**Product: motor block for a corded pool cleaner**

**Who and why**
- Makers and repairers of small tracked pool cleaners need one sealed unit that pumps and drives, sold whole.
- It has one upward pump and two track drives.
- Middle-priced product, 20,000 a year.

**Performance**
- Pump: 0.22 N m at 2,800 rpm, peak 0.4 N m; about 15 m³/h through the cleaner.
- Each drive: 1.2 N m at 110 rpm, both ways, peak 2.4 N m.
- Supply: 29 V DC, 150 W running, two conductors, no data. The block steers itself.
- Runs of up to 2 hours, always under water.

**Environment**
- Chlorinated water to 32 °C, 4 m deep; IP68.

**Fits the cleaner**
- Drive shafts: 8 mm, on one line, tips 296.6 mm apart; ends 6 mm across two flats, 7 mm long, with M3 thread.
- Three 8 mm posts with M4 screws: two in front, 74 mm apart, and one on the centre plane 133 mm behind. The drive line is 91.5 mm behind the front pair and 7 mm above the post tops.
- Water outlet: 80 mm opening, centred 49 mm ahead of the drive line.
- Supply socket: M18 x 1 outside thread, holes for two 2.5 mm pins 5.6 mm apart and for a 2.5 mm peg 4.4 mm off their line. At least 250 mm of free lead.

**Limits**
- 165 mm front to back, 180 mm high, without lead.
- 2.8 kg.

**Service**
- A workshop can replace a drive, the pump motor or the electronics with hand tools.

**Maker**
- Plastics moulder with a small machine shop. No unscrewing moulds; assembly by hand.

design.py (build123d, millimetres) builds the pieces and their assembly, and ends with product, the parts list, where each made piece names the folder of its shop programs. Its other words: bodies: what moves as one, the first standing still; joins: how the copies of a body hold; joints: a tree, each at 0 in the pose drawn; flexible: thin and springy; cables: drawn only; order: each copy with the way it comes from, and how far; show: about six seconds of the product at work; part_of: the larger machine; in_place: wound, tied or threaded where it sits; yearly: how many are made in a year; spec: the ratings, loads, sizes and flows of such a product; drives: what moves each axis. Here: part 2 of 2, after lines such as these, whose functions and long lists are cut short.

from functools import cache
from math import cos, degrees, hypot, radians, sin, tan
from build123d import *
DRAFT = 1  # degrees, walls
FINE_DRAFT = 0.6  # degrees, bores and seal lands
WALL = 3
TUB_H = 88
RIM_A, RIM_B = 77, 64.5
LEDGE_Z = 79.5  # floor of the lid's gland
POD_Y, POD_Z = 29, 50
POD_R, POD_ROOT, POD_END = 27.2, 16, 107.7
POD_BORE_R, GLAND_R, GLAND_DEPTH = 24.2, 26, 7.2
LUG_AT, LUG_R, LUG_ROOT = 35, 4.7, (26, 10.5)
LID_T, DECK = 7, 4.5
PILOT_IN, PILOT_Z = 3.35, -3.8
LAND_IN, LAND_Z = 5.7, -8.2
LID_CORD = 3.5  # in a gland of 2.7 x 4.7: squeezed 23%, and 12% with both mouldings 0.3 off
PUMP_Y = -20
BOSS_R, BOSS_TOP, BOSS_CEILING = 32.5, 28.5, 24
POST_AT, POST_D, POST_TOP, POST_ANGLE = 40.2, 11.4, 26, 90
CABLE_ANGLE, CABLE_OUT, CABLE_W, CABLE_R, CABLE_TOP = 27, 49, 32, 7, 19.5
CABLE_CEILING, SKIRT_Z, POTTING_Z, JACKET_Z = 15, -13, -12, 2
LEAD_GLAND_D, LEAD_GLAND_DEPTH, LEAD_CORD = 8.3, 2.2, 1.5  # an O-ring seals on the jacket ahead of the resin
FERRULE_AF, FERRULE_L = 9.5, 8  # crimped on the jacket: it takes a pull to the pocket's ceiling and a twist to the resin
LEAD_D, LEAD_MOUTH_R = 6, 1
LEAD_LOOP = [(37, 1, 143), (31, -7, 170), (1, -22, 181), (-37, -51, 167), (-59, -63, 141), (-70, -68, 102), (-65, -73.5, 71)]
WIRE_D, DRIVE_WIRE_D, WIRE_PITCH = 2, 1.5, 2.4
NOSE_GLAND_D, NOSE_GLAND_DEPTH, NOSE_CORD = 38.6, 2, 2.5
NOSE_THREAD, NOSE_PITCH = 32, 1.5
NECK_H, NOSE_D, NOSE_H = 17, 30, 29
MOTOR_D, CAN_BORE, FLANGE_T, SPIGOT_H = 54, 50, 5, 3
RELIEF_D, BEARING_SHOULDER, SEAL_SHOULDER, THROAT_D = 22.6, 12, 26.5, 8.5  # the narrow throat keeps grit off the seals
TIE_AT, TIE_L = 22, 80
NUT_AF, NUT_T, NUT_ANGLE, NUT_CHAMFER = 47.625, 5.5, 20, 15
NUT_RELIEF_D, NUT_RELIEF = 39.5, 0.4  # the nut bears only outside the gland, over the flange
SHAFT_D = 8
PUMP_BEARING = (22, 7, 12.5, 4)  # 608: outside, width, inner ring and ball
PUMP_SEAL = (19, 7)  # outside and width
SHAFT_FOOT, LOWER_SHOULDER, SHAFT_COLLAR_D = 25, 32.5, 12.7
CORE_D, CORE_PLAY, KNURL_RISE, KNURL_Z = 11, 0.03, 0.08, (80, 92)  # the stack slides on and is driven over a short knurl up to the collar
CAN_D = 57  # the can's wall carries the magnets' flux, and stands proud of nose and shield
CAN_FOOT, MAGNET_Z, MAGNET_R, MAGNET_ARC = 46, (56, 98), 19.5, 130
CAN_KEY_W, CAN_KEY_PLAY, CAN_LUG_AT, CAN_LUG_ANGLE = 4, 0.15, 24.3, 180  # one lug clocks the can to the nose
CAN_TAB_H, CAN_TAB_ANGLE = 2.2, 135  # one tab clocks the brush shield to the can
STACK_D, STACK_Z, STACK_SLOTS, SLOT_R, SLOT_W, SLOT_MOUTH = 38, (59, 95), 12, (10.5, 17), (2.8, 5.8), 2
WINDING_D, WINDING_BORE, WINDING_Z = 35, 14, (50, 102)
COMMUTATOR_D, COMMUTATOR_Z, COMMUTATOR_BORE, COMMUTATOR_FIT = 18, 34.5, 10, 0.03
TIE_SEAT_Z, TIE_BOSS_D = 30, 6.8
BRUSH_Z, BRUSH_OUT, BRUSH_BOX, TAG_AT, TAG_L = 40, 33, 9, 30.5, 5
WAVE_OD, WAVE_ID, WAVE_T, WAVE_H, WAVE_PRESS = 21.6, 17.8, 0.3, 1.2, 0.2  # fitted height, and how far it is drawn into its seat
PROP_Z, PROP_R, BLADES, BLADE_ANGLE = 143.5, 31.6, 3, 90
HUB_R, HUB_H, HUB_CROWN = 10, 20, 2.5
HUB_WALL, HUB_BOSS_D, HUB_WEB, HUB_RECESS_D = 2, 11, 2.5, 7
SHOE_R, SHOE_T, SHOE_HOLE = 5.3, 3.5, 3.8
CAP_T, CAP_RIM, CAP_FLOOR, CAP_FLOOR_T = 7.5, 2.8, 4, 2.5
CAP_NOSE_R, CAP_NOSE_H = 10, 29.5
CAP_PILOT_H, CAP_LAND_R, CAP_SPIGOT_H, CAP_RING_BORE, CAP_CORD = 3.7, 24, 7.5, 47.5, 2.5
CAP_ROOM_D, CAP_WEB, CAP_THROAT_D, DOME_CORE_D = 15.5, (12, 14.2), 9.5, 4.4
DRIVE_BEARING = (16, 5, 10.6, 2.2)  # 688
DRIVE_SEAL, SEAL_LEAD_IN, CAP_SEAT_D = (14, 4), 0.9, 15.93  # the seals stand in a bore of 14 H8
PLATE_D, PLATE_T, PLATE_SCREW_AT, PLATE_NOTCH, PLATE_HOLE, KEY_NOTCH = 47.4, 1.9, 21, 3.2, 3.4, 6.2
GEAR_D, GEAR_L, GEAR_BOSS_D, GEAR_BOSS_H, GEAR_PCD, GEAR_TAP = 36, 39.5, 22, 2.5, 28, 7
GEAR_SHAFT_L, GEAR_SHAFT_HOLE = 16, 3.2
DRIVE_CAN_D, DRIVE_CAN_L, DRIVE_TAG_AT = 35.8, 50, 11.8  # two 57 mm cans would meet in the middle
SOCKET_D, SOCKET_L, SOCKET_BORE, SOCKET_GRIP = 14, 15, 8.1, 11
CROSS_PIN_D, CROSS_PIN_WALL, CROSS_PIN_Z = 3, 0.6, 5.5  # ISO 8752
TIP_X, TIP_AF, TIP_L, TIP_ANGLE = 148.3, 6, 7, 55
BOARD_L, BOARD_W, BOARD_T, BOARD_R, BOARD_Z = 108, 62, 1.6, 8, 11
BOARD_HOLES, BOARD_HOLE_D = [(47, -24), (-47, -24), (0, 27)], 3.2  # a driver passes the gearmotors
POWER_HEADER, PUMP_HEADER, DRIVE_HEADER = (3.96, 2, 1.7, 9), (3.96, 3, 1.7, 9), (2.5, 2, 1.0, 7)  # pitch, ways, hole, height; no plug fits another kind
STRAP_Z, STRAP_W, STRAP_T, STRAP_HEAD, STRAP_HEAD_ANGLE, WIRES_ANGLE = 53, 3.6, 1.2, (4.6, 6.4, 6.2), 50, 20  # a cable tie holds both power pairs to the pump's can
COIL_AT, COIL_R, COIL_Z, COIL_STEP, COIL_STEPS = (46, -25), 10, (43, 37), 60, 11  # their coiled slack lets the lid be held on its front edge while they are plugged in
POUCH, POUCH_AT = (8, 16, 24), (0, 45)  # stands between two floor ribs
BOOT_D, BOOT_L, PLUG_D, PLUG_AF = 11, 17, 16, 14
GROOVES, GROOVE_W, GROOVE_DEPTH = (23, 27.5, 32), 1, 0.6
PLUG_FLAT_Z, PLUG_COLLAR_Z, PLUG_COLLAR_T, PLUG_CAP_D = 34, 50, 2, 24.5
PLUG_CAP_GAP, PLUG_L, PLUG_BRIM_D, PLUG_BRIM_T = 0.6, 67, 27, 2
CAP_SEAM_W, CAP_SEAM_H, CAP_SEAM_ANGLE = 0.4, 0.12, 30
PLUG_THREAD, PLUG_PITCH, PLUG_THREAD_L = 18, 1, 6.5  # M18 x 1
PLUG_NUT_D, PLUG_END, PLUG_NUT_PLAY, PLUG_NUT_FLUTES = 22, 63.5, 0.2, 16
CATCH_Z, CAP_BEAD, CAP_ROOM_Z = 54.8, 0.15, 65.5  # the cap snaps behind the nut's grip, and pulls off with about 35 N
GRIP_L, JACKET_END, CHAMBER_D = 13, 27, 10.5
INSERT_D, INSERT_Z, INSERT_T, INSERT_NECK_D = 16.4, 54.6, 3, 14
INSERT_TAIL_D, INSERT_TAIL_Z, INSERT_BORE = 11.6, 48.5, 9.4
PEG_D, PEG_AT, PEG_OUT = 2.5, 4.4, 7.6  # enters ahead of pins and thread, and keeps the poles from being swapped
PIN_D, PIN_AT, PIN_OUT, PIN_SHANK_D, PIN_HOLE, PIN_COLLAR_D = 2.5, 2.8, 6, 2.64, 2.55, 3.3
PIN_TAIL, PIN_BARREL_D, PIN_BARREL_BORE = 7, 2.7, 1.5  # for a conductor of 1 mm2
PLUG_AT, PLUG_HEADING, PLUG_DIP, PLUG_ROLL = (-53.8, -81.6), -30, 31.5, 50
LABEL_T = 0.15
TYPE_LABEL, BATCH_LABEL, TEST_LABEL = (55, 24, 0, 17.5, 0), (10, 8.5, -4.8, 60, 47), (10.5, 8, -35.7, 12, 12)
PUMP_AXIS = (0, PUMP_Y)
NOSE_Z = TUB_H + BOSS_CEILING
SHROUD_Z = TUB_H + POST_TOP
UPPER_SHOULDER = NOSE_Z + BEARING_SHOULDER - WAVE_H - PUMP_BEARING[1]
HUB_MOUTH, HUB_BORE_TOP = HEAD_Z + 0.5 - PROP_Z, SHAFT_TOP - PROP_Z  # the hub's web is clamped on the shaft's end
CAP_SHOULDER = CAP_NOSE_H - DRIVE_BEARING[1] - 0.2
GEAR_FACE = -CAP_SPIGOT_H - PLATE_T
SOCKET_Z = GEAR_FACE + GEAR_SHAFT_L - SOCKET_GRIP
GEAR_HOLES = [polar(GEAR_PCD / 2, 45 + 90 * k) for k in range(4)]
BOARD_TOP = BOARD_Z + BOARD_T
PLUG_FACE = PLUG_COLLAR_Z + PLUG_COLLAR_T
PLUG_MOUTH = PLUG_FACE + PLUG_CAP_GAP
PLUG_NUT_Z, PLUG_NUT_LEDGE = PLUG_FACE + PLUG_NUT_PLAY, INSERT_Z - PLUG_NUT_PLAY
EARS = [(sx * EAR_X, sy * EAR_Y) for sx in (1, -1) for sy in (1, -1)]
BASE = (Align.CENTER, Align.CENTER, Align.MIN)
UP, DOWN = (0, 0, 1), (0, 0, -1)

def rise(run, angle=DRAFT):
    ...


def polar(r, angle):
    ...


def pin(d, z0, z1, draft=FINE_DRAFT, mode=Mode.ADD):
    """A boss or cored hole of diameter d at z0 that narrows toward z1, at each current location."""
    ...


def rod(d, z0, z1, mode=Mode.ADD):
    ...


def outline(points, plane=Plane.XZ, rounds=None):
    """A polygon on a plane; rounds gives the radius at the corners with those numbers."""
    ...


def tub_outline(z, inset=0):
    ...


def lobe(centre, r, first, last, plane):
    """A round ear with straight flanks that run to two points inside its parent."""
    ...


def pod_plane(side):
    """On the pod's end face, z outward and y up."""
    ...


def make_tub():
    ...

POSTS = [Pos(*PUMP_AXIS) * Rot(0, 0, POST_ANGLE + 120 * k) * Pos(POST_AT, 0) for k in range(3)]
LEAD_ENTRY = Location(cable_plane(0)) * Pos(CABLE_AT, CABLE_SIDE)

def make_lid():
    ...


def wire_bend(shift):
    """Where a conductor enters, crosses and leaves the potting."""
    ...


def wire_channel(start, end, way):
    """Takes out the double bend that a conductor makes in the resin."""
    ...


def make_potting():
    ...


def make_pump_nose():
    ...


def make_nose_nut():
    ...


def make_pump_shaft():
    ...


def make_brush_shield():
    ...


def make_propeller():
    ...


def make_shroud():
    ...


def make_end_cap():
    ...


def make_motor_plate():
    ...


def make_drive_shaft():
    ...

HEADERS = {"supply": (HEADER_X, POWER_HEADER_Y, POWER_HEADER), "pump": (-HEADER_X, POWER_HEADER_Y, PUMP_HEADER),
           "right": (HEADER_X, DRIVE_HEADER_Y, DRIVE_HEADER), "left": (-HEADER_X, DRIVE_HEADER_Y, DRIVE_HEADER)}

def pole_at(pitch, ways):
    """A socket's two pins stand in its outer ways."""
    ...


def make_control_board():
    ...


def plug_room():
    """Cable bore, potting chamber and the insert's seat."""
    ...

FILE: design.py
@cache
def make_plug_body():
    r, collar = PLUG_D / 2, PLUG_CAP_D / 2
    grooves = [p for z in GROOVES for p in ((r, z - GROOVE_W / 2), (r - GROOVE_DEPTH, z - GROOVE_W / 4), (r - GROOVE_DEPTH, z + GROOVE_W / 4), (r, z + GROOVE_W / 2))]
    with BuildPart() as body:
        revolve(outline([(0, 0), (BOOT_D / 2 - 0.4, 0), (BOOT_D / 2, 0.4), (r, BOOT_L), *grooves, (r, PLUG_COLLAR_Z - 0.3), (collar, PLUG_COLLAR_Z), (collar, PLUG_FACE), (0, PLUG_FACE)]), Axis.Z)
        for s in (1, -1):
            flat = [(s * PLUG_AF / 2, PLUG_FLAT_Z), (s * (r + 0.1), PLUG_FLAT_Z - 0.5), (s * (r + 0.1), PLUG_COLLAR_Z - 0.4), (s * PLUG_AF / 2, PLUG_COLLAR_Z - 0.6)]
            extrude(outline(flat), amount=r, both=True, mode=Mode.SUBTRACT)
        add(plug_room(), mode=Mode.SUBTRACT)
    return body.part


def make_plug_insert():
    """Tail for the body, neck for the nut, and the face that carries the pins."""
    with BuildPart() as insert:
        pin(INSERT_TAIL_D, PLUG_FACE, INSERT_TAIL_Z + 0.2)
        chamfer(insert.edges().group_by(Axis.Z)[0], 0.3)
        pin(INSERT_NECK_D, INSERT_Z, PLUG_FACE)
        pin(INSERT_D, INSERT_Z, INSERT_Z + INSERT_T)
        pin(INSERT_BORE, INSERT_TAIL_Z, INSERT_Z, mode=Mode.SUBTRACT)
        with Locations((0, PEG_AT, INSERT_Z + INSERT_T)):
            pin(PEG_D, 0, PEG_OUT, DRAFT)
        chamfer(insert.edges().group_by(Axis.Z)[-1], 0.4)
        with Locations((PIN_AT, 0), (-PIN_AT, 0)):
            rod(PIN_HOLE, INSERT_Z, INSERT_Z + INSERT_T, Mode.SUBTRACT)
    return insert.part


def make_plug_nut():
    r, bore, major, minor, run_out = PLUG_NUT_D / 2, INSERT_NECK_D / 2 + PLUG_NUT_PLAY, PLUG_THREAD / 2, (PLUG_THREAD - PLUG_PITCH) / 2, PLUG_END - PLUG_THREAD_L
    front = r - rise(PLUG_END - CATCH_Z, FINE_DRAFT)
    with BuildPart() as nut:
        revolve(outline([(bore, PLUG_NUT_Z), (r - 0.5, PLUG_NUT_Z), (r - 0.4, CATCH_Z), (r, CATCH_Z), (front, PLUG_END - 1), (front - 0.4, PLUG_END), (major + 0.2, PLUG_END),
                         (major, PLUG_END - 0.2), (major, run_out), (minor, run_out), (minor, PLUG_NUT_LEDGE), (bore, PLUG_NUT_LEDGE)]), Axis.Z)
        with PolarLocations(r + 0.5, PLUG_NUT_FLUTES):
            pin(2.2, PLUG_END, CATCH_Z + 1, DRAFT, Mode.SUBTRACT)
    return nut.part


def make_plug_potting():
    with BuildPart() as potting:
        pin(CHAMBER_D, INSERT_TAIL_Z, GRIP_L)
        pin(INSERT_BORE, INSERT_TAIL_Z, INSERT_Z)
        rod(LEAD_D, GRIP_L, JACKET_END, Mode.SUBTRACT)
        for s in (1, -1):
            wire_channel(Vector(s * WIRE_PITCH / 2, 0, JACKET_END), Vector(s * PIN_AT, 0, INSERT_Z - PIN_TAIL), UP)
        with Locations((PIN_AT, 0), (-PIN_AT, 0)):
            rod(PIN_BARREL_D, INSERT_Z - PIN_TAIL, INSERT_Z, Mode.SUBTRACT)
            rod(PIN_COLLAR_D, INSERT_Z - 1, INSERT_Z, Mode.SUBTRACT)
    return potting.part


def make_plug_cap():
    r, brim, top, seat, floor = PLUG_CAP_D / 2, PLUG_BRIM_D / 2, PLUG_L - PLUG_MOUTH, PLUG_END - PLUG_MOUTH, CAP_ROOM_Z - PLUG_MOUTH
    bore, bead, catch, ledge = PLUG_NUT_D / 2 + 0.1, PLUG_NUT_D / 2 - CAP_BEAD, CATCH_Z - PLUG_MOUTH, PLUG_NUT_D / 2 - 1
    under = top - PLUG_BRIM_T
    mouth = r - rise(under, FINE_DRAFT)
    with BuildPart() as cap:
        revolve(outline([(0, floor), (ledge - 0.3, floor), (ledge, seat), (bore - rise(seat - catch, FINE_DRAFT), seat), (bore, catch + 0.3), (bead, catch - 0.5), (bead, catch - 0.8), (bore + 0.05, 0),
                         (mouth, 0), (r, under), (brim, under), (brim, top), (0, top)], rounds={11: 0.5}), Axis.Z)
        for turn in (CAP_SEAM_ANGLE, CAP_SEAM_ANGLE + 180):  # the seam down each side
            seam = [(mouth - 0.3, 0), (mouth + CAP_SEAM_H, 0), (r + CAP_SEAM_H, under), (r - 0.3, under)]
            extrude(outline(seam, Plane.XZ.rotated((0, 0, turn))), amount=CAP_SEAM_W / 2, both=True)
    return cap.part


# Bought parts

def make_plug_pin():
    with BuildPart() as contact:
        rod(PIN_D, 0, INSERT_T + PIN_OUT)
        fillet(contact.edges().group_by(Axis.Z)[-1], 1)
        rod(PIN_SHANK_D, 0, INSERT_T - 0.5)  # barbed
        rod(PIN_COLLAR_D, -1, 0)
        rod(PIN_BARREL_D, -PIN_TAIL, 0)
        rod(PIN_BARREL_BORE, -PIN_TAIL, -2, Mode.SUBTRACT)
    return contact.part


def make_lead_ferrule():
    """As crimped; it hangs from z = 0."""
    with BuildPart() as ferrule:
        with BuildSketch():
            RegularPolygon(FERRULE_AF / 2, 6, major_radius=False, rotation=30)
            Circle(LEAD_D / 2, mode=Mode.SUBTRACT)
        extrude(amount=-FERRULE_L)
    return ferrule.part


def make_cable_tie():
    """Drawn tight round the pump's can and the pair of wires at each side."""
    r, bulge = CAN_D / 2, WIRE_D / 2 + hypot(WIRE_D, WIRE_PITCH) / 2
    with BuildPart() as tie:
        for grow, mode in ((STRAP_T, Mode.ADD), (0, Mode.SUBTRACT)):
            rod(CAN_D + 2 * grow, 0, STRAP_W, mode)
            for angle in (WIRES_ANGLE, 180 - WIRES_ANGLE):
                flanks = [polar(r + grow - 0.05, angle + turn) for turn in (-22, 22)]
                extrude(lobe(polar(r, angle), bulge + grow, *flanks, Plane.XY), amount=STRAP_W, dir=UP, mode=mode)
        with Locations((0, 0, STRAP_W / 2)):
            with PolarLocations(r + 0.2, 1, STRAP_HEAD_ANGLE):
                Box(*STRAP_HEAD, align=(Align.MIN, Align.CENTER, Align.CENTER))
    return tie.part


def make_field_can():
    with BuildPart() as can:
        rod(CAN_D, CAN_FOOT, NOSE_Z - FLANGE_T)
        rod(CAN_BORE, CAN_FOOT, NOSE_Z, Mode.SUBTRACT)
        for turn in (0, 180):
            magnet = [(MAGNET_R, MAGNET_Z[0]), (CAN_BORE / 2 + 0.5, MAGNET_Z[0]), (CAN_BORE / 2 + 0.5, MAGNET_Z[1]), (MAGNET_R, MAGNET_Z[1])]
            revolve(outline(magnet, Plane.XZ.rotated((0, 0, turn - MAGNET_ARC / 2))), Axis.Z, MAGNET_ARC)
        with BuildSketch(Plane.XY.offset(NOSE_Z - FLANGE_T - 0.3)):
            with PolarLocations(CAN_LUG_AT + 0.4, 1, CAN_LUG_ANGLE):
                SlotCenterToCenter(0.6, CAN_KEY_W - CAN_KEY_PLAY)
        extrude(amount=-2)
        with Locations((0, 0, CAN_FOOT)):
            with PolarLocations((MOTOR_D + CAN_BORE) / 4, 1, CAN_TAB_ANGLE):
                Box((MOTOR_D - CAN_BORE) / 2 - 0.3, CAN_KEY_W - CAN_KEY_PLAY, CAN_TAB_H, align=(Align.CENTER, Align.CENTER, Align.MAX))
    return can.part


def stack_slots(inset):
    (r0, r1), (w0, w1) = SLOT_R, (w / 2 - inset for w in SLOT_W)
    with BuildSketch(Plane.XY.offset(STACK_Z[0])) as slots:
        with PolarLocations(0, STACK_SLOTS):
            Polygon((r0 + inset, -w0), (r1 - inset, -w1), (r1 - inset, w1), (r0 + inset, w0), align=None)
    return slots.sketch


def make_armature():
    """The insulated lamination stack."""
    with BuildPart() as armature:
        with BuildSketch(Plane.XY.offset(STACK_Z[0])):
            Circle(STACK_D / 2)
            Circle(CORE_D / 2, mode=Mode.SUBTRACT)
            with PolarLocations(STACK_D / 2, STACK_SLOTS):
                Rectangle(STACK_D - 2 * SLOT_R[1] + 1, SLOT_MOUTH, mode=Mode.SUBTRACT)
        extrude(amount=STACK_Z[1] - STACK_Z[0])
        extrude(stack_slots(0), amount=STACK_Z[1] - STACK_Z[0], mode=Mode.SUBTRACT)
    return armature.part


def make_winding():
    inner, outer = WINDING_BORE / 2, WINDING_D / 2
    with BuildPart() as winding:
        for end, face in zip(WINDING_Z, STACK_Z):
            revolve(outline([(inner, face), (inner, end), (outer, end), (outer, face)], rounds={2: 5}), Axis.Z)
        extrude(stack_slots(0.02), amount=STACK_Z[1] - STACK_Z[0])
    return winding.part


def make_commutator():
    with BuildPart() as commutator:
        rod(COMMUTATOR_D, COMMUTATOR_Z, WINDING_Z[0])
        rod(COMMUTATOR_D + 3, WINDING_Z[0] - 2, WINDING_Z[0])  # hooks for the coils' ends
        rod(COMMUTATOR_BORE, COMMUTATOR_Z, WINDING_Z[0], Mode.SUBTRACT)
    return commutator.part


def make_brush_holder():
    """Sleeve, sprung carbon brush and terminal, along x from the motor's axis."""
    nose, along = COMMUTATOR_D / 2 + 2.5, (Align.MIN, Align.CENTER, Align.CENTER)
    with BuildPart() as holder:
        with Locations((nose, 0)):
            Box(BRUSH_OUT - nose, BRUSH_BOX, BRUSH_BOX, align=along)
            Box(6, 5, 6)
        with Locations((MOTOR_D / 2, 0)):
            Box(1.5, BRUSH_BOX + 2, BRUSH_BOX, align=along)
        with Locations((TAG_AT, -BRUSH_BOX / 2)):
            Box(0.8, 2 * TAG_L, 4.8)
        rod(COMMUTATOR_D + 0.04, -BRUSH_BOX, BRUSH_BOX, Mode.SUBTRACT)
    return holder.part


def make_gearbox():
    with BuildPart() as box:
        rod(GEAR_D, -GEAR_L, 0)
        chamfer(box.edges().filter_by(GeomType.CIRCLE), 0.4)
        rod(GEAR_BOSS_D, 0, GEAR_BOSS_H)
        with Locations(*GEAR_HOLES):
            rod(3, -GEAR_TAP, 0, Mode.SUBTRACT)  # M3
        rod(SHAFT_D + 0.1, -GEAR_TAP - 0.2, GEAR_BOSS_H, Mode.SUBTRACT)
    return box.part


def make_drive_motor():
    end = -GEAR_L - DRIVE_CAN_L
    with BuildPart() as motor:
        rod(DRIVE_CAN_D, end, -GEAR_L)
        fillet(motor.edges().group_by(Axis.Z)[0], 1)
        rod(11.5, end - 2, end)  # rear bearing
        with Locations((DRIVE_TAG_AT, 0, end - 2.5), (-DRIVE_TAG_AT, 0, end - 2.5)):
            Box(0.5, 3.2, 7)  # terminals
    return motor.part


def make_gearbox_shaft():
    with BuildPart() as shaft:
        rod(SHAFT_D - 0.02, -GEAR_TAP, GEAR_SHAFT_L)
        chamfer(shaft.edges().group_by(Axis.Z)[-1], 0.4)
        with Locations(Plane((0, 0, SOCKET_Z + CROSS_PIN_Z - GEAR_FACE), z_dir=(1, 0, 0))):
            rod(GEAR_SHAFT_HOLE, -SHAFT_D, SHAFT_D, Mode.SUBTRACT)
    return shaft.part


def bearing_outer(outside, width, land, ball):
    """Outer ring, shields and the row of balls, which runs in the inner ring's raceway."""
    with BuildPart() as ring:
        rod(outside, 0, width)
        rod(land + 0.1, 0, width, Mode.SUBTRACT)
        for z in (0, width - 0.3):  # the shields lie below the rings' faces
            rod(outside - 0.8 * ball, z, z + 0.3, Mode.SUBTRACT)
        with Locations((0, 0, width / 2)):
            Torus((outside + SHAFT_D) / 4, ball / 2)
    return ring.part


def bearing_inner(outside, width, land, ball):
    with BuildPart() as ring:
        rod(land, 0, width)
        rod(SHAFT_D, 0, width, Mode.SUBTRACT)
        with Locations((0, 0, width / 2)):
            Torus((outside + SHAFT_D) / 4, ball / 2 + 0.03, mode=Mode.SUBTRACT)
    return ring.part


def lip_seal(outside, w):
    """Drawn free. The air side lies on z = 0; the lip and its garter spring face the water at +z."""
    r, h = SHAFT_D / 2, (outside - SHAFT_D) / 2
    case = [(0.93, 0), (1.02, 0.1), (1.02, 0.9), (0.93, 1), (0.76, 1), (0.72, 0.95), (0.72, 0.28)]
    lip = [(0.3, 0.28), (0.25, 0.42), (0.3, 0.56), (0.4, 0.6), (0.4, 0.74), (0.36, 0.88), (0.3, 0.95), (0.23, 0.95), (-0.05, 0.76), (-0.05, 0.68), (0.205, 0.28), (0.22, 0)]
    with BuildPart() as seal:
        revolve(outline([(r + a * h, b * w) for a, b in case] + [(r + a * w, b * w) for a, b in lip]), Axis.Z)
    return seal.part


def o_ring(bore, cord):
    with BuildPart() as ring:
        Torus((bore + cord) / 2, cord / 2)
    return ring.part


def make_lid_o_ring():
    a, b = (half - (WALL + LAND_IN) / 2 for half in (RIM_A, RIM_B))
    with BuildPart() as ring:
        with BuildLine() as way:
            EllipticalCenterArc((0, 0), a, b, arc_size=180)
        with BuildSketch(Plane((a, 0, 0), x_dir=(1, 0, 0), z_dir=(0, 1, 0))):
            Circle(LID_CORD / 2)
        sweep(path=way.wire())
        mirror(about=Plane.XZ)
    return ring.part


def make_wave_washer():
    wave = (WAVE_H + WAVE_PRESS - WAVE_T) / 2
    rims = [Edge.make_spline([(*polar(d / 2, a), wave + wave * cos(radians(3 * a))) for a in range(0, 360, 10)], periodic=True) for d in (WAVE_ID, WAVE_OD)]
    with BuildPart() as washer:
        extrude(Face.make_surface_from_curves(*rims), amount=WAVE_T, dir=(0, 0, 1))
    return washer.part


def pan_screw(d, length, head, height, point=0, washer=None):
    """A cross-recess pan head screw; point is the length of a thread-forming tip, washer its captive washer's diameter and thickness."""
    r, seat = d / 2, washer[1] if washer else 0
    tip = [(0.1 * d, -length), (r, point - length)] if point else [(r - 0.35, -length), (r, 0.35 - length)]
    with BuildPart() as screw:
        revolve(outline([(0, -length), *tip, (r, seat), (head / 2, seat), (head / 2, seat + height), (0, seat + height)], rounds={5: 0.65 * height}), Axis.Z)
        if washer:
            rod(washer[0], 0, seat)
        for plane in (Plane.XZ, Plane.YZ):
            slot = [(-0.29 * head, seat + height), (-0.08 * head, seat + 0.3 * height), (0.08 * head, seat + 0.3 * height), (0.29 * head, seat + height)]
            extrude(outline(slot, plane), amount=0.06 * head, both=True, mode=Mode.SUBTRACT)
    return screw.part


def make_cross_pin():
    """Drawn pressed in; its slot lies in the line of the load."""
    with BuildPart() as spring_pin:
        Cylinder(CROSS_PIN_D / 2, SOCKET_D)
        chamfer(spring_pin.edges().filter_by(GeomType.CIRCLE), CROSS_PIN_WALL / 2)
        Cylinder(CROSS_PIN_D / 2 - CROSS_PIN_WALL, SOCKET_D, mode=Mode.SUBTRACT)
        with Locations((0, -CROSS_PIN_D / 2)):
            Box(0.4, CROSS_PIN_D, SOCKET_D, mode=Mode.SUBTRACT)
    return spring_pin.part


def header(pitch, ways, hole, height):
    """A shrouded two-pin board socket with a key slot and a ledge for the plug's latch."""
    with BuildPart() as socket:
        Box(ways * pitch + 2.4, pitch + 3, height, align=BASE)
        with Locations((0, 0, 2)):
            Box(ways * pitch + 0.8, pitch + 1.4, height, align=BASE, mode=Mode.SUBTRACT)
            with Locations((0, pitch / 2 + 1, 0)):
                Box(1.4, 1.2, height, align=BASE, mode=Mode.SUBTRACT)
        with Locations((0, -pitch / 2 - 1.7, height - 1.5)):
            Box(3, 0.8, 1.5, align=BASE)
        with PolarLocations(pole_at(pitch, ways), 2):
            rod(hole - 0.1, -BOARD_T - 1.5, height - 1)
    return socket.part


def wire_plug(pitch, ways, hole, height):
    top, wall = height + 4, -pitch / 2 - 1.5
    with BuildPart() as plug:
        with Locations((0, 0, 2)):
            Box(ways * pitch + 0.6, pitch + 1.2, top - 2, align=BASE)
            with Locations((0, pitch / 2 + 0.9, 0)):
                Box(1.2, 0.8, height - 2, align=BASE)
        latch = [(0, top), (wall - 1.5, top), (wall - 1.5, height - 3.2), (wall - 0.9, height - 3.2), (wall - 0.1, height - 1.9), (wall - 0.1, height - 1.55), (wall - 0.7, height - 1.55),
                 (wall - 0.7, top - 1), (0, top - 1)]
        extrude(outline(latch, Plane.YZ), amount=1.5, both=True)
        with PolarLocations(pole_at(pitch, ways), 2):
            rod(hole - 0.1, 2, height - 0.5, Mode.SUBTRACT)
    return plug.part


def make_desiccant_pouch():
    with BuildPart() as pouch:
        Box(*POUCH, align=BASE)
        fillet(pouch.edges(), 3)
    return pouch.part


def label(width, height, x, z, turn):
    with BuildPart() as film:
        for inset, mode in ((-LABEL_T, Mode.ADD), (0, Mode.SUBTRACT)):
            loft([tub_outline(0, inset), tub_outline(LEDGE_Z - 1, inset)], ruled=True, mode=mode)
        with BuildSketch(Plane.XZ):
            with Locations((x, z)):
                RectangleRounded(width, height, 1, rotation=turn)
        extrude(amount=RIM_A, mode=Mode.INTERSECT)
    return film.part


# Places
PUMP = Pos(*PUMP_AXIS)
ROTOR = PUMP * Rot(0, 0, BLADE_ANGLE)
LID = Pos(0, 0, TUB_H)
PODS = [Location(pod_plane(side)) for side in (1, -1)]
SHAFTS = [place * Rot(0, 0, TIP_ANGLE) for place in PODS]
PLUG_WAY = Vector(*polar(cos(radians(PLUG_DIP)), PLUG_HEADING), -sin(radians(PLUG_DIP)))
PLUG_HEIGHT = (PLUG_L - 0.5) * sin(radians(PLUG_DIP)) + (PLUG_BRIM_D / 2 - 0.5) * cos(radians(PLUG_DIP)) + 0.5
PLUG = Location(Plane((*PLUG_AT, PLUG_HEIGHT), x_dir=(*polar(1, PLUG_HEADING + 90), 0), z_dir=PLUG_WAY)) * Rot(0, 0, PLUG_ROLL)
SOCKETS = {name: Pos(x, y, BOARD_TOP) for name, (x, y, _) in HEADERS.items()}


def copies(name, *numbers):
    return [f"{name}-{n}" for n in numbers]


def put(names, way, travel):
    return {"put": names, "from": list(way), "travel": travel}


def cable(d, finish, *points):
    """Each point is a place and the way that the cable runs there."""
    return {"d": d, "finish": finish, "through": [["housing", [round(v, 2) for v in Vector(at)], [round(v, 3) for v in Vector(way).normalized()]] for at, way in points]}


def thread(male, d, pitch, start, end):
    return {"male": male, "d": d, "pitch": pitch, "from": list(start), "to": list(end)}


def connector_mouth(name, pole):
    x, y, (pitch, ways, _, height) = HEADERS[name]
    return Vector(x + pole * pole_at(pitch, ways), y, BOARD_TOP + height + 4)


def in_plug(x, z):
    return (PLUG * Pos(x, 0, z)).position


def lead():
    start = (LID * LEAD_ENTRY * Pos(0, 0, JACKET_Z)).position
    leaves = start + Vector(0, 0, CABLE_TOP - JACKET_Z + 1)
    way = [leaves, *map(Vector, LEAD_LOOP), in_plug(0, 0)]
    loop = [(way[k], (way[k + 1] - way[k]).normalized() + (way[k] - way[k - 1]).normalized()) for k in range(1, len(way) - 1)]
    return cable(LEAD_D, "black rubber", (start, UP), (leaves, UP), *loop, (in_plug(0, 0), PLUG_WAY), (in_plug(0, JACKET_END), PLUG_WAY))


def plug_wire(pole, colour):
    return cable(WIRE_D, colour, (in_plug(pole * WIRE_PITCH / 2, JACKET_END), PLUG_WAY), (in_plug(pole * PIN_AT, INSERT_Z - PIN_TAIL), PLUG_WAY))


def on_can(angle, z, out=0):
    """Where a wire lies against the pump's can."""
    return Vector(*PUMP_AXIS, z) + Vector(*polar((CAN_D + WIRE_D) / 2 + out, angle))


def slack(name, pole):
    """Down through the cable tie, twice round over the board and into the socket."""
    mouth = connector_mouth(name, pole)
    side = 1 if mouth.X > 0 else -1
    lane = -side * pole
    angle = 90 - side * (90 - WIRES_ANGLE - lane * degrees(WIRE_PITCH / CAN_D))
    r, (high, low) = COIL_R + lane * WIRE_PITCH / 2, COIL_Z
    fall = (high - low) / COIL_STEPS
    coil = [((side * (COIL_AT[0] + x), COIL_AT[1] + y, high - k * fall), (side * y, -x, -fall / radians(COIL_STEP)))
            for k in range(COIL_STEPS + 1) for x, y in [polar(r, 90 - k * COIL_STEP)]]
    return [(on_can(angle, STRAP_Z + STRAP_W + 1.5 - lane), DOWN), (on_can(angle, STRAP_Z - 1), DOWN), *coil, (mouth, DOWN)]


def supply_wire(pole, colour):
    top, middle, foot = (p + Vector(0, 0, TUB_H) for p in wire_bend(-pole * WIRE_PITCH / 2))
    across = (foot - top).normalized()
    return cable(WIRE_D, colour, (top, DOWN), (middle, across * 2 * -across.Z + Vector(UP)), (foot, DOWN), *slack("supply", pole))


def pump_wire(pole, colour):
    tag, crest = Vector(-pole * TAG_AT, PUMP_Y - BRUSH_BOX / 2 - TAG_L, BRUSH_Z), STRAP_Z + 14
    if pole < 0:
        rising = [(on_can(-55, BRUSH_Z + 7, 4), (-1, -0.7, 0.4)), (on_can(-100, STRAP_Z + 4, 3), (-1, 0.2, 0.35)), (on_can(-145, crest - 2, 1), (-0.6, 0.8, 0.25)), (on_can(-182, crest, 0.3), (0, 1, 0))]
    else:
        rising = [(tag + Vector(-3, -8, 9), UP), (on_can(-176, crest + 5, 3.5), (0, 1, 0))]
    return cable(WIRE_D, colour, (tag, (0, -1, 0)), *rising, *slack("pump", pole))


def drive_wire(side, pole, colour):
    x = side * (POD_END + GEAR_FACE - GEAR_L - DRIVE_CAN_L - 4)
    tag, mouth = Vector(x, POD_Y + pole * DRIVE_TAG_AT, POD_Z - 1.6), connector_mouth("right" if side > 0 else "left", side * pole)
    under = Vector(side * 21, tag.Y - 4 * (pole + 1), POD_Z - GEAR_D / 2 - 5)
    over = Vector(mouth.X - side * 6, mouth.Y + 5 + pole, mouth.Z + 10)
    return cable(DRIVE_WIRE_D, colour, (tag, DOWN), (under, (side, -0.4, 0)), (over, (side, -0.9, 0)), (mouth, DOWN))

def drive_steps(n):
    """Greased seals and bearing are pressed into the cap. The shaft, pinned to its gearmotor, slides through them under a fitting sleeve, so no pressing reaches the gears."""
    out, back = ((1, 0, 0), (-1, 0, 0))[:: 3 - 2 * n]
    across = Plane(SHAFTS[n - 1]).x_dir
    return {"group": f"drive {n}", "steps": [
        {"put": [f"End cap-{n}"]},
        put([f"Drive seal-{2 * n - 1}"], out, 25), put([f"Drive seal-{2 * n}"], out, 20),
        put([f"Drive bearing outer-{n}", f"Drive bearing inner-{n}"], out, 20),
        put([f"Cap O-ring-{n}"], back, 25),
        {"group": f"gearmotor {n}", "steps": [
            {"put": [f"Gearbox-{n}", f"Drive motor-{n}", f"Gearbox shaft-{n}"]},
            put([f"Motor plate-{n}"], out, 25), put(copies("Gearbox screw", *range(4 * n - 3, 4 * n + 1)), out, 25),
            put([f"Drive shaft-{n}"], out, 25), put([f"Cross pin-{n}"], across, 25)]},
        put([f"@gearmotor {n}"], back, 65),
        put(copies("Plate screw", *range(3 * n - 2, 3 * n + 1)), back, 110)]}


GEARMOTOR = "short planetary gear motor 36 x 89.5, shaft 8 x 16 with cross hole, 51:1, 24 V, 110 rpm, 1.2 N m, 0.85 A"
PUMP_MOTOR = "keyed magnet can, ferrite Y30BH, and lamination stack for a brushed DC motor 57 mm, 29 V, 90 W, 2800 rpm, 0.22 N m"
STAINLESS = {"material": "stainless steel 316", "finish": "stainless steel"}
NITRILE = {"material": "rubber NBR", "finish": "black rubber"}
FILM = {"material": "PET", "finish": "white plastic", "flexible": True}
NYLON = {"material": "PA6", "finish": "white plastic"}
CONNECTIONS = [("Power", 1), ("Pump", 1), ("Drive", 1), ("Drive", 2)]
ROTOR_COPIES = ["Pump shaft-1", "Armature-1", "Commutator-1", "Winding-1", "Propeller-1", "Propeller screw-1", *copies("Pump bearing inner", 1, 2)]

product = {
    "name": "Pool cleaner motor block",
    "yearly": 20000,
    "part_of": "corded pool cleaner",  # whose chassis takes the three brackets, and whose pinions go on the drive shafts
    "pieces": {
        "Tub": {"folder": "tub", "material": "ABS", "finish": "#0e0e10 plastic"},
        "Lid": {"folder": "lid", "material": "ABS", "finish": "#0e0e10 plastic"},
        "End cap": {"folder": "end_cap", "material": "PP-GF30", "finish": "#788280 plastic"},
        "Shroud": {"folder": "shroud", "material": "ABS", "finish": "#fafaf6 plastic"},
        "Propeller": {"folder": "propeller", "material": "PP-GF30", "finish": "#ecf3d8 plastic"},
        "Pump nose": {"folder": "pump_nose", "material": "brass CW602N", "finish": "brass",
                      "threads": [thread(True, NOSE_THREAD, NOSE_PITCH, (0, 0, NECK_H), (0, 0, 2 * NOSE_PITCH))]},
        "Nose nut": {"folder": "nose_nut", "material": "brass CW602N", "finish": "brass", "threads": [thread(False, NOSE_THREAD, NOSE_PITCH, (0, 0, NUT_RELIEF), (0, 0, NUT_T))]},
        "Pump shaft": {"folder": "pump_shaft", **STAINLESS},  # its seal track is hard chromed
        "Brush shield": {"folder": "brush_shield", "material": "PBT-GF30", "finish": "black plastic"},
        "Drive shaft": {"folder": "drive_shaft", **STAINLESS},
        "Motor plate": {"folder": "motor_plate", "material": "galvanised steel DX51D", "finish": "zinc steel"},
        "Control board": {"folder": "control_board", "material": "FR4", "finish": "#1c5c38 plastic"},
        "Plug body": {"folder": "plug_body", "material": "PVC", "finish": "#b2b1ab plastic"},
        "Plug nut": {"folder": "plug_nut", "material": "PP-GF30", "finish": "#b2b1ab plastic",  # the thread is cut after moulding, for want of an unscrewing core
                     "threads": [thread(False, PLUG_THREAD, PLUG_PITCH, (0, 0, PLUG_END), (0, 0, PLUG_END - PLUG_THREAD_L))]},
        "Plug insert": {"folder": "plug_insert", "material": "PVC", "finish": "#b2b1ab plastic"},
        "Plug cap": {"folder": "plug_cap", "material": "LDPE", "finish": "#a8a8a0 plastic"},
        "Plug pin": {"bought": "barbed press-in pin contact 2.5 mm with crimp barrel for 1 mm2, 16 A, gold plated", "material": "brass", "finish": "gold", "grams": 0.7},
        "Field can": {"bought": PUMP_MOTOR, "material": "steel and ferrite", "finish": "zinc steel", "grams": 400},
        "Armature": {"bought": PUMP_MOTOR, "material": "electrical steel", "finish": "steel", "grams": 185},
        "Commutator": {"bought": "hook commutator 18 x 15.5, 12 bars, bore 10", "material": "copper and bakelite", "finish": "copper", "grams": 16},
        "Winding": {"bought": "enamelled copper wire 0.5, 180 C, lap wound in 12 coils of 33 turns, varnished", "material": "copper", "finish": "copper", "grams": 105},
        "Brush holder": {"bought": "brush holder cartridge 5 x 6 with sprung carbon brush and terminal, 6 A", "material": "bakelite, brass and carbon", "finish": "black plastic", "grams": 5},
        "Tie screw": {"bought": "motor tie screw M3 x 80, pan head", "material": "steel", "finish": "zinc steel", "grams": 4.6,
                      "threads": [thread(True, 3, 0.5, (0, 0, 20 - TIE_L), (0, 0, -TIE_L))]},
        "Pump bearing outer": {"bought": "BEARING 608"},
        "Pump bearing inner": {"bought": "BEARING 608"},
        "Wave washer": {"bought": "wave spring washer for bearing 608, 21.6 x 17.8 x 0.3, free height 1.8, 30 N at 1.2", "material": "spring steel", "finish": "bright steel", "grams": 0.28, "flexible": True},
        "Pump seal": {"bought": "rotary shaft seal 8 x 19 x 7, pressure type for 1 bar at 3000 rpm, nbr, stainless spring, packed with grease", **NITRILE, "grams": 3.4},
        "Gearbox": {"bought": GEARMOTOR, "material": "steel and zinc", "finish": "steel", "grams": 182,
                    "threads": [thread(False, 3, 0.5, (*at, 0), (*at, -GEAR_TAP)) for at in GEAR_HOLES]},
        "Drive motor": {"bought": GEARMOTOR, "material": "zinc steel", "finish": "grey zinc steel", "grams": 185},
        "Gearbox shaft": {"bought": GEARMOTOR, "material": "steel C45", "finish": "steel", "grams": 9},
        "Drive bearing outer": {"bought": "BEARING 688", "material": "stainless steel 420"},  # it runs wet: the 2RS kind with rubber seals
        "Drive bearing inner": {"bought": "BEARING 688", "material": "stainless steel 420"},
        "Drive seal": {"bought": "rotary shaft seal 8 x 14 x 4, type A, nbr, stainless spring, packed with grease", **NITRILE, "grams": 1},
        "Lid O-ring": {"bought": "O-ring 128 x 3.5, nbr 60, greased", **NITRILE, "grams": 5},
        "Nose O-ring": {"bought": "ORING 33x2.5", **NITRILE},
        "Cap O-ring": {"bought": "ORING 47.5x2.5", **NITRILE},
        "Lead O-ring": {"bought": "ORING 6x1.5", **NITRILE},
        "Lead ferrule": {"bought": "hexagon crimp sleeve 9.5 x 8 for 6 mm cable", "material": "brass", "finish": "brass", "grams": 3.4},
        "Cable tie": {"bought": "cable tie 3.6 x 300, heat-stabilised nylon, 180 N", "material": "pa66", "finish": "natural white nylon", "grams": 1, "flexible": True},
        "Lid screw": {"bought": "thread-forming pan head screw 3.9 x 16 with captive washer, A4", **STAINLESS, "grams": 2.5,
                      "threads": [thread(True, 3.9, -1.75, (0, 0, 0), (0, 0, -16))]},
        "Cap screw": {"bought": "TAPPING 3.5x16", **STAINLESS},
        "Shroud screw": {"bought": "TAPPING 3.5x13", **STAINLESS},
        "Propeller screw": {"bought": "ISO7045 M3x10", **STAINLESS},
        "Plate screw": {"bought": "TAPPING 2.9x9.5"},
        "Board screw": {"bought": "TAPPING 2.9x9.5"},
        "Gearbox screw": {"bought": "ISO7045 M3x8"},
        "Cross pin": {"bought": "slotted spring pin ISO 8752 3 x 14, heavy duty, 6.32 kN", "material": "spring steel", "finish": "oiled spring steel", "grams": 0.46, "flexible": True},
        "Power socket": {"bought": "board header, 2 pins, pitch 3.96, 10 A", **NYLON, "grams": 0.8},
        "Power connector": {"bought": "latching crimp housing, 2 ways, pitch 3.96, 10 A", **NYLON, "grams": 0.9},
        "Pump socket": {"bought": "board header, 3 ways with 2 pins, pitch 3.96, 10 A", **NYLON, "grams": 1},
        "Pump connector": {"bought": "latching crimp housing, 3 ways, pitch 3.96, 10 A", **NYLON, "grams": 1.2},
        "Drive socket": {"bought": "board header, 2 pins, pitch 2.5, 3 A", **NYLON, "grams": 0.3},
        "Drive connector": {"bought": "latching crimp housing, 2 ways, pitch 2.5, 3 A", **NYLON, "grams": 0.4},
        "Potting": {"bought": "epoxy potting resin", "material": "epoxy resin", "finish": "black plastic", "grams": 12},
        "Plug potting": {"bought": "epoxy potting resin", "material": "epoxy resin", "finish": "black plastic", "grams": 3},
        "Desiccant pouch": {"bought": "silica gel pouch 2 g with adhesive pad", "material": "paper and silica gel", "finish": "#d9b878 paint", "grams": 2.5},
        "Type label": {"bought": "self-adhesive polyester label 55 x 24", **FILM, "grams": 0.25},
        "Batch label": {"bought": "self-adhesive polyester label 10 x 8.5", **FILM, "grams": 0.02},
        "Test label": {"bought": "self-adhesive polyester label 10.5 x 8", **FILM, "grams": 0.02},
    },
    "bodies": {
        "housing": ["Tub-1"],
        "pump rotor": ROTOR_COPIES,
        "right shaft": ["Drive shaft-1", "Gearbox shaft-1", "Cross pin-1", "Drive bearing inner-1"],
        "left shaft": ["Drive shaft-2", "Gearbox shaft-2", "Cross pin-2", "Drive bearing inner-2"],
        "plug nut": ["Plug nut-1", "Plug cap-1"],
    },
    "joins": [
        ["Armature-1", "Pump shaft-1", "press"],
        ["Commutator-1", "Pump shaft-1", "press"],
        ["Winding-1", "Armature-1", "tie"],
        ["Winding-1", "Commutator-1", "solder"],
        *[[f"Pump bearing inner-{n}", "Pump shaft-1", "press"] for n in (1, 2)],
        *[[f"Brush holder-{n}", "Brush shield-1", "press"] for n in (1, 2)],
        *[[f"Pump seal-{n}", "Pump nose-1", "press"] for n in (1, 2)],
        *[[f"Drive seal-{n}", f"End cap-{(n + 1) // 2}", "press"] for n in (1, 2, 3, 4)],
        *[[f"Drive bearing outer-{n}", f"End cap-{n}", "press"] for n in (1, 2)],
        *[[f"Drive bearing inner-{n}", f"Drive shaft-{n}", "glue"] for n in (1, 2)],  # retaining compound, wicked in once the plate is screwed down
        *[[f"Cross pin-{n}", f"Drive shaft-{n}", "press"] for n in (1, 2)],
        *[[f"{kind} socket-{n}", "Control board-1", "solder"] for kind, n in CONNECTIONS],
        *[[f"{kind} connector-{n}", f"{kind} socket-{n}", "snap"] for kind, n in CONNECTIONS],
        ["Cable tie-1", "Field can-1", "tie"],
        ["Potting-1", "Lid-1", "glue"],
        ["Lead ferrule-1", "Potting-1", "glue"],
        *[[f"{name}-1", "Tub-1", "glue"] for name in ("Desiccant pouch", "Type label", "Batch label", "Test label")],
        ["Plug potting-1", "Plug body-1", "glue"],
        ["Plug insert-1", "Plug body-1", "glue"],  # solvent cement
        ["Plug cap-1", "Plug nut-1", "snap"],  # the bead is ramped both ways, so that a hand pulls the cap off
        *[[f"Plug pin-{n}", "Plug insert-1", "press"] for n in (1, 2)],
    ],
    "joints": [
        {"name": "pump", "type": "hinge", "on": "housing", "moves": "pump rotor", "at": [*PUMP_AXIS, UPPER_SHOULDER], "axis": [0, 0, 1]},
        {"name": "right drive", "type": "hinge", "on": "housing", "moves": "right shaft", "at": [POD_END + CAP_NOSE_H, POD_Y, POD_Z], "axis": [1, 0, 0]},
        {"name": "left drive", "type": "hinge", "on": "housing", "moves": "left shaft", "at": [-POD_END - CAP_NOSE_H, POD_Y, POD_Z], "axis": [1, 0, 0]},
        {"name": "plug nut", "type": "hinge", "on": "housing", "moves": "plug nut", "at": list(in_plug(0, PLUG_NUT_Z)), "axis": list(PLUG_WAY)},  # turned by hand
    ],
    "drives": [
        {"joint": "pump", "by": ["Field can-1", "Armature-1"], "rated": 0.22, "peak": 0.4, "speed": 2800 * 6, "brake": False},
        {"joint": "right drive", "by": ["Gearbox-1", "Gearbox shaft-1"], "rated": 1.2, "peak": 2.4, "speed": 110 * 6, "brake": False},
        {"joint": "left drive", "by": ["Gearbox-2", "Gearbox shaft-2"], "rated": 1.2, "peak": 2.4, "speed": 110 * 6, "brake": False},
    ],
    # Supply: 29 V DC, 4.6 A running and 8.6 A with all motors at their limits, from the poolside unit through plug, lead and two 1 mm2 wires to J1 and a slow 10 A fuse.
    # Rails on the board: 29 V for the motors, clamped at 48 V; 5 V, 40 mA, from a 60 V step-down converter, for the gate driver and the 3.3 V regulator;
    # 3.3 V, 15 mA, for controller, inertial sensor and thermistor.
    # Pump motor: 3.2 A, cut back at 5.5 A; low-side MOSFET, held off while the controller starts, with freewheel diode, shunt and suppressor, J2, two 1 mm2 wires to the brush holders.
    # Drive motors: 24 V by pulse width, 0.85 A each, chopped at 1.9 A; a DRV8870 bridge, a shunt and a suppressor each, J3 right and J4 left, two 0.34 mm2 wires each.
    # The controller stops a motor that stays at its limit for 2 s, holds each one's mean current to its rating, and stops all three at 70 C in the tub.
    # There is no brake, encoder or stop button: switching off the poolside unit cuts all three motors.
    # In the lid's resin each conductor is bared and tinned over 5 mm, so that no water creeps along its strands.
    "cables": [
        lead(),
        *[wire(pole, colour) for wire in (plug_wire, supply_wire, pump_wire) for pole, colour in ((-1, "red plastic"), (1, "black plastic"))],
        *[drive_wire(side, pole, colour) for side in (1, -1) for pole, colour in ((side, "red plastic"), (-side, "white plastic"))],
    ],
    "order": [  # all O-rings go in with silicone grease; waterproof grease fills each lip seal and the room between it and the next seal or bearing
        {"put": ["Tub-1"]},
        {"group": "board", "steps": [{"put": ["Control board-1"]}, put([f"{kind} socket-{n}" for kind, n in CONNECTIONS], UP, 10)]},
        put(["@board"], UP, 90), put(copies("Board screw", 1, 2, 3), UP, 90), put(["Desiccant pouch-1"], UP, 90),
        drive_steps(1), put(["@drive 1"], (1, 0, 0), 115), put(copies("Cap screw", 1, 2), (1, 0, 0), 25),
        drive_steps(2), put(["@drive 2"], (-1, 0, 0), 115), put(copies("Cap screw", 3, 4), (-1, 0, 0), 25),
        put(copies("Drive connector", 1, 2), UP, 80),
        {"group": "lid", "steps": [  # it lies upside down, with the lead through it; the O-ring keeps the resin in
            {"put": ["Lid-1"]}, put(["Lead O-ring-1"], DOWN, 40), put(["Lead ferrule-1"], DOWN, 40), {"put": ["Potting-1"], "in_place": "poured"}, put(["Nose O-ring-1"], DOWN, 45),
            {"group": "pump", "steps": [
                {"put": ["Pump nose-1"]}, put(["Pump seal-1"], DOWN, 40), put(["Pump seal-2"], DOWN, 35), put(["Wave washer-1"], DOWN, 25),
                {"group": "rotor", "steps": [  # wound on its shaft; the commutator is skimmed and the rotor balanced before the bearings go on
                    {"put": ["Pump shaft-1"]}, put(["Armature-1"], DOWN, 75), put(["Commutator-1"], DOWN, 30), {"put": ["Winding-1"], "in_place": "wound"},
                    put(["Pump bearing outer-1", "Pump bearing inner-1"], UP, 45), put(["Pump bearing outer-2", "Pump bearing inner-2"], DOWN, 12)]},
                put(["@rotor"], DOWN, 60), put(["Field can-1"], DOWN, 90), put(["Brush shield-1"], DOWN, 30), put(copies("Tie screw", 1, 2), DOWN, 90),
                put(["Brush holder-1"], (1, 0, 0), 25), put(["Brush holder-2"], (-1, 0, 0), 25)]},
            put(["@pump"], DOWN, 85), put(["Nose nut-1"], UP, 45), {"put": ["Cable tie-1"], "in_place": "tied"}, put(["Lid O-ring-1"], DOWN, 65)]},
        put(["Power connector-1", "Pump connector-1"], UP, 80),  # they hang from the lid, which is held on its front edge; their coils are tucked in as it comes down
        put(["@lid"], UP, 75), put(copies("Lid screw", 1, 2, 3, 4), UP, 25),
        put(["Propeller-1"], UP, 20), put(["Propeller screw-1"], UP, 15), put(["Shroud-1"], UP, 55), put(copies("Shroud screw", 1, 2, 3), UP, 60),
        put(["Type label-1", "Batch label-1", "Test label-1"], (0, -1, 0), 25),
        {"group": "plug", "steps": [
            {"put": ["Plug body-1"]},
            {"group": "contacts", "steps": [  # each pin is crimped on its wire first
                {"put": ["Plug insert-1"]}, put(copies("Plug pin", 1, 2), -PLUG_WAY, 20), put(["Plug nut-1"], -PLUG_WAY, 20)]},
            put(["@contacts"], PLUG_WAY, 25), {"put": ["Plug potting-1"], "in_place": "poured"},  # the chamber is filled just before the insert shuts it
            put(["Plug cap-1"], PLUG_WAY, 20)]},
        put(["@plug"], UP, 30),  # the plug is built on the lead before that is potted in the lid
    ],
    "show": [
        {"move": {"pump": 720}, "seconds": 1, "steady": True},
        {"move": {"pump": 2160, "right drive": 720, "left drive": 720}, "seconds": 2, "steady": True},
        {"move": {"pump": 3240, "right drive": 1260, "left drive": 180}, "seconds": 1.5, "steady": True},
        {"move": {"pump": 4320, "right drive": 720, "left drive": -360}, "seconds": 1.5, "steady": True},
    ],
    "spec": {
        "grams": 2500, "size": [2 * TIP_X, None, PROP_Z + HUB_H], "volts": 29, "watts": 150, "ip": 68,
        "loads": [{"on": "Lid-1", "newtons": 600, "way": [0, 0, -1]},  # 4 m of water, spread over the lid, which bears on the tub's rim all round
                  {"joint": "right drive", "newton_metres": 2.4}, {"joint": "left drive", "newton_metres": 2.4}, {"joint": "pump", "newton_metres": 0.4}],
    },
}

if __name__ == "__main__":
    small_screw = pan_screw(2.9, 9.5, 5.5, 2.4, 2.3)
    cap, drive_shaft, plate, pump_seal, drive_seal = make_end_cap(), make_drive_shaft(), make_motor_plate(), lip_seal(*PUMP_SEAL), lip_seal(*DRIVE_SEAL)
    pump_bearings = [PUMP * Pos(0, 0, z) for z in (UPPER_SHOULDER, LOWER_SHOULDER - PUMP_BEARING[1])]
    drive_bearings = [place * Pos(0, 0, CAP_SHOULDER) for place in PODS]
    gearmotors = [place * Pos(0, 0, GEAR_FACE) for place in PODS]
    assembly = Compound(children=[
        Pos(0, 0, 0) * make_tub(),  # Tub-1
        LID * make_lid(),  # Lid-1
        Pos(0, 0, (LEDGE_Z + TUB_H + PILOT_Z) / 2) * make_lid_o_ring(),  # Lid O-ring-1
        *[LID * Pos(x, y, LID_T) * pan_screw(3.9, 16, 7.2, 2.3, 3.1, (9.4, 0.8)) for x, y in EARS],  # Lid screw
        LID * make_potting(),  # Potting-1
        LID * LEAD_ENTRY * Pos(0, 0, CABLE_CEILING + LEAD_GLAND_DEPTH / 2) * o_ring(LEAD_D, LEAD_CORD),  # Lead O-ring-1
        LID * LEAD_ENTRY * Pos(0, 0, CABLE_CEILING) * make_lead_ferrule(),  # Lead ferrule-1
        PUMP * Pos(0, 0, NOSE_Z) * make_pump_nose(),  # Pump nose-1
        PUMP * Pos(0, 0, NOSE_Z + NOSE_GLAND_DEPTH / 2) * o_ring(33, NOSE_CORD),  # Nose O-ring-1
        PUMP * LID * Pos(0, 0, BOSS_TOP) * Rot(0, 0, NUT_ANGLE) * make_nose_nut(),  # Nose nut-1
        *[PUMP * Pos(0, 0, NOSE_Z + SEAL_SHOULDER - k * PUMP_SEAL[1]) * pump_seal for k in (1, 2)],  # Pump seal
        *[place * bearing_outer(*PUMP_BEARING) for place in pump_bearings],  # Pump bearing outer
        *[place * bearing_inner(*PUMP_BEARING) for place in pump_bearings],  # Pump bearing inner
        pump_bearings[0] * Pos(0, 0, PUMP_BEARING[1]) * make_wave_washer(),  # Wave washer-1
        PUMP * make_field_can(),  # Field can-1
        PUMP * Pos(0, 0, STRAP_Z) * make_cable_tie(),  # Cable tie-1
        PUMP * make_brush_shield(),  # Brush shield-1
        *[PUMP * Pos(0, 0, BRUSH_Z) * Rot(0, turn, 0) * make_brush_holder() for turn in (0, 180)],  # Brush holder
        *[PUMP * Pos(0, y, TIE_SEAT_Z) * Rot(180, 0, 0) * pan_screw(3, TIE_L, 5.6, 2.4) for y in (TIE_AT, -TIE_AT)],  # Tie screw
        ROTOR * make_armature(),  # Armature-1
        ROTOR * make_commutator(),  # Commutator-1
        ROTOR * make_winding(),  # Winding-1
        ROTOR * Pos(0, 0, SHAFT_FOOT) * make_pump_shaft(),  # Pump shaft-1
        ROTOR * Pos(0, 0, PROP_Z) * make_propeller(),  # Propeller-1
        ROTOR * Pos(0, 0, PROP_Z + HUB_BORE_TOP + HUB_WEB) * pan_screw(3, 10, 5.6, 2.4),  # Propeller screw-1
        PUMP * Pos(0, 0, SHROUD_Z) * Rot(0, 0, POST_ANGLE) * make_shroud(),  # Shroud-1
        *[post * Pos(0, 0, SHROUD_Z + SHOE_T) * pan_screw(3.5, 13, 6.6, 2.9, 2.8) for post in POSTS],  # Shroud screw
        *[place * cap for place in PODS],  # End cap
        *[place * Pos(0, 0, -(CAP_PILOT_H + GLAND_DEPTH) / 2) * o_ring(CAP_RING_BORE, CAP_CORD) for place in PODS],  # Cap O-ring
        *[place * Pos(x, 0, CAP_T) * pan_screw(3.5, 16, 6.6, 2.9, 2.8) for place in PODS for x in (LUG_AT, -LUG_AT)],  # Cap screw
        *[place * Pos(0, 0, CAP_WEB[1] + k * DRIVE_SEAL[1]) * drive_seal for place in PODS for k in (0, 1)],  # Drive seal
        *[place * bearing_outer(*DRIVE_BEARING) for place in drive_bearings],  # Drive bearing outer
        *[place * bearing_inner(*DRIVE_BEARING) for place in drive_bearings],  # Drive bearing inner
        *[place * plate for place in gearmotors],  # Motor plate
        *[place * Pos(*polar(PLATE_SCREW_AT, 30 + 120 * k)) * Rot(180, 0, 0) * small_screw for place in gearmotors for k in range(3)],  # Plate screw
        *[place * Pos(*at, PLATE_T) * pan_screw(3, 8, 5.6, 2.4) for place in gearmotors for at in GEAR_HOLES],  # Gearbox screw
        *[place * make_gearbox() for place in gearmotors],  # Gearbox
        *[place * make_drive_motor() for place in gearmotors],  # Drive motor
        *[place * Pos(0, 0, GEAR_FACE) * make_gearbox_shaft() for place in SHAFTS],  # Gearbox shaft
        *[place * Pos(0, 0, SOCKET_Z) * drive_shaft for place in SHAFTS],  # Drive shaft
        *[place * Pos(0, 0, SOCKET_Z + CROSS_PIN_Z) * Rot(0, 90, 0) * make_cross_pin() for place in SHAFTS],  # Cross pin
        Pos(0, 0, BOARD_Z) * make_control_board(),  # Control board-1
        *[Pos(*at, BOARD_TOP) * small_screw for at in BOARD_HOLES],  # Board screw
        SOCKETS["supply"] * header(*POWER_HEADER),  # Power socket-1
        SOCKETS["supply"] * wire_plug(*POWER_HEADER),  # Power connector-1
        SOCKETS["pump"] * header(*PUMP_HEADER),  # Pump socket-1
        SOCKETS["pump"] * wire_plug(*PUMP_HEADER),  # Pump connector-1
        *[SOCKETS[name] * header(*DRIVE_HEADER) for name in ("right", "left")],  # Drive socket
        *[SOCKETS[name] * wire_plug(*DRIVE_HEADER) for name in ("right", "left")],  # Drive connector
        Pos(*POUCH_AT, WALL) * make_desiccant_pouch(),  # Desiccant pouch-1
        Pos(0, 0, 0) * label(*TYPE_LABEL),  # Type label-1
        Pos(0, 0, 0) * label(*BATCH_LABEL),  # Batch label-1
        Pos(0, 0, 0) * label(*TEST_LABEL),  # Test label-1
        PLUG * make_plug_body(),  # Plug body-1
        PLUG * make_plug_potting(),  # Plug potting-1
        PLUG * make_plug_insert(),  # Plug insert-1
        PLUG * make_plug_nut(),  # Plug nut-1
        *[PLUG * Pos(x, 0, INSERT_Z) * make_plug_pin() for x in (PIN_AT, -PIN_AT)],  # Plug pin
        PLUG * Pos(0, 0, PLUG_MOUTH) * make_plug_cap(),  # Plug cap-1
    ])
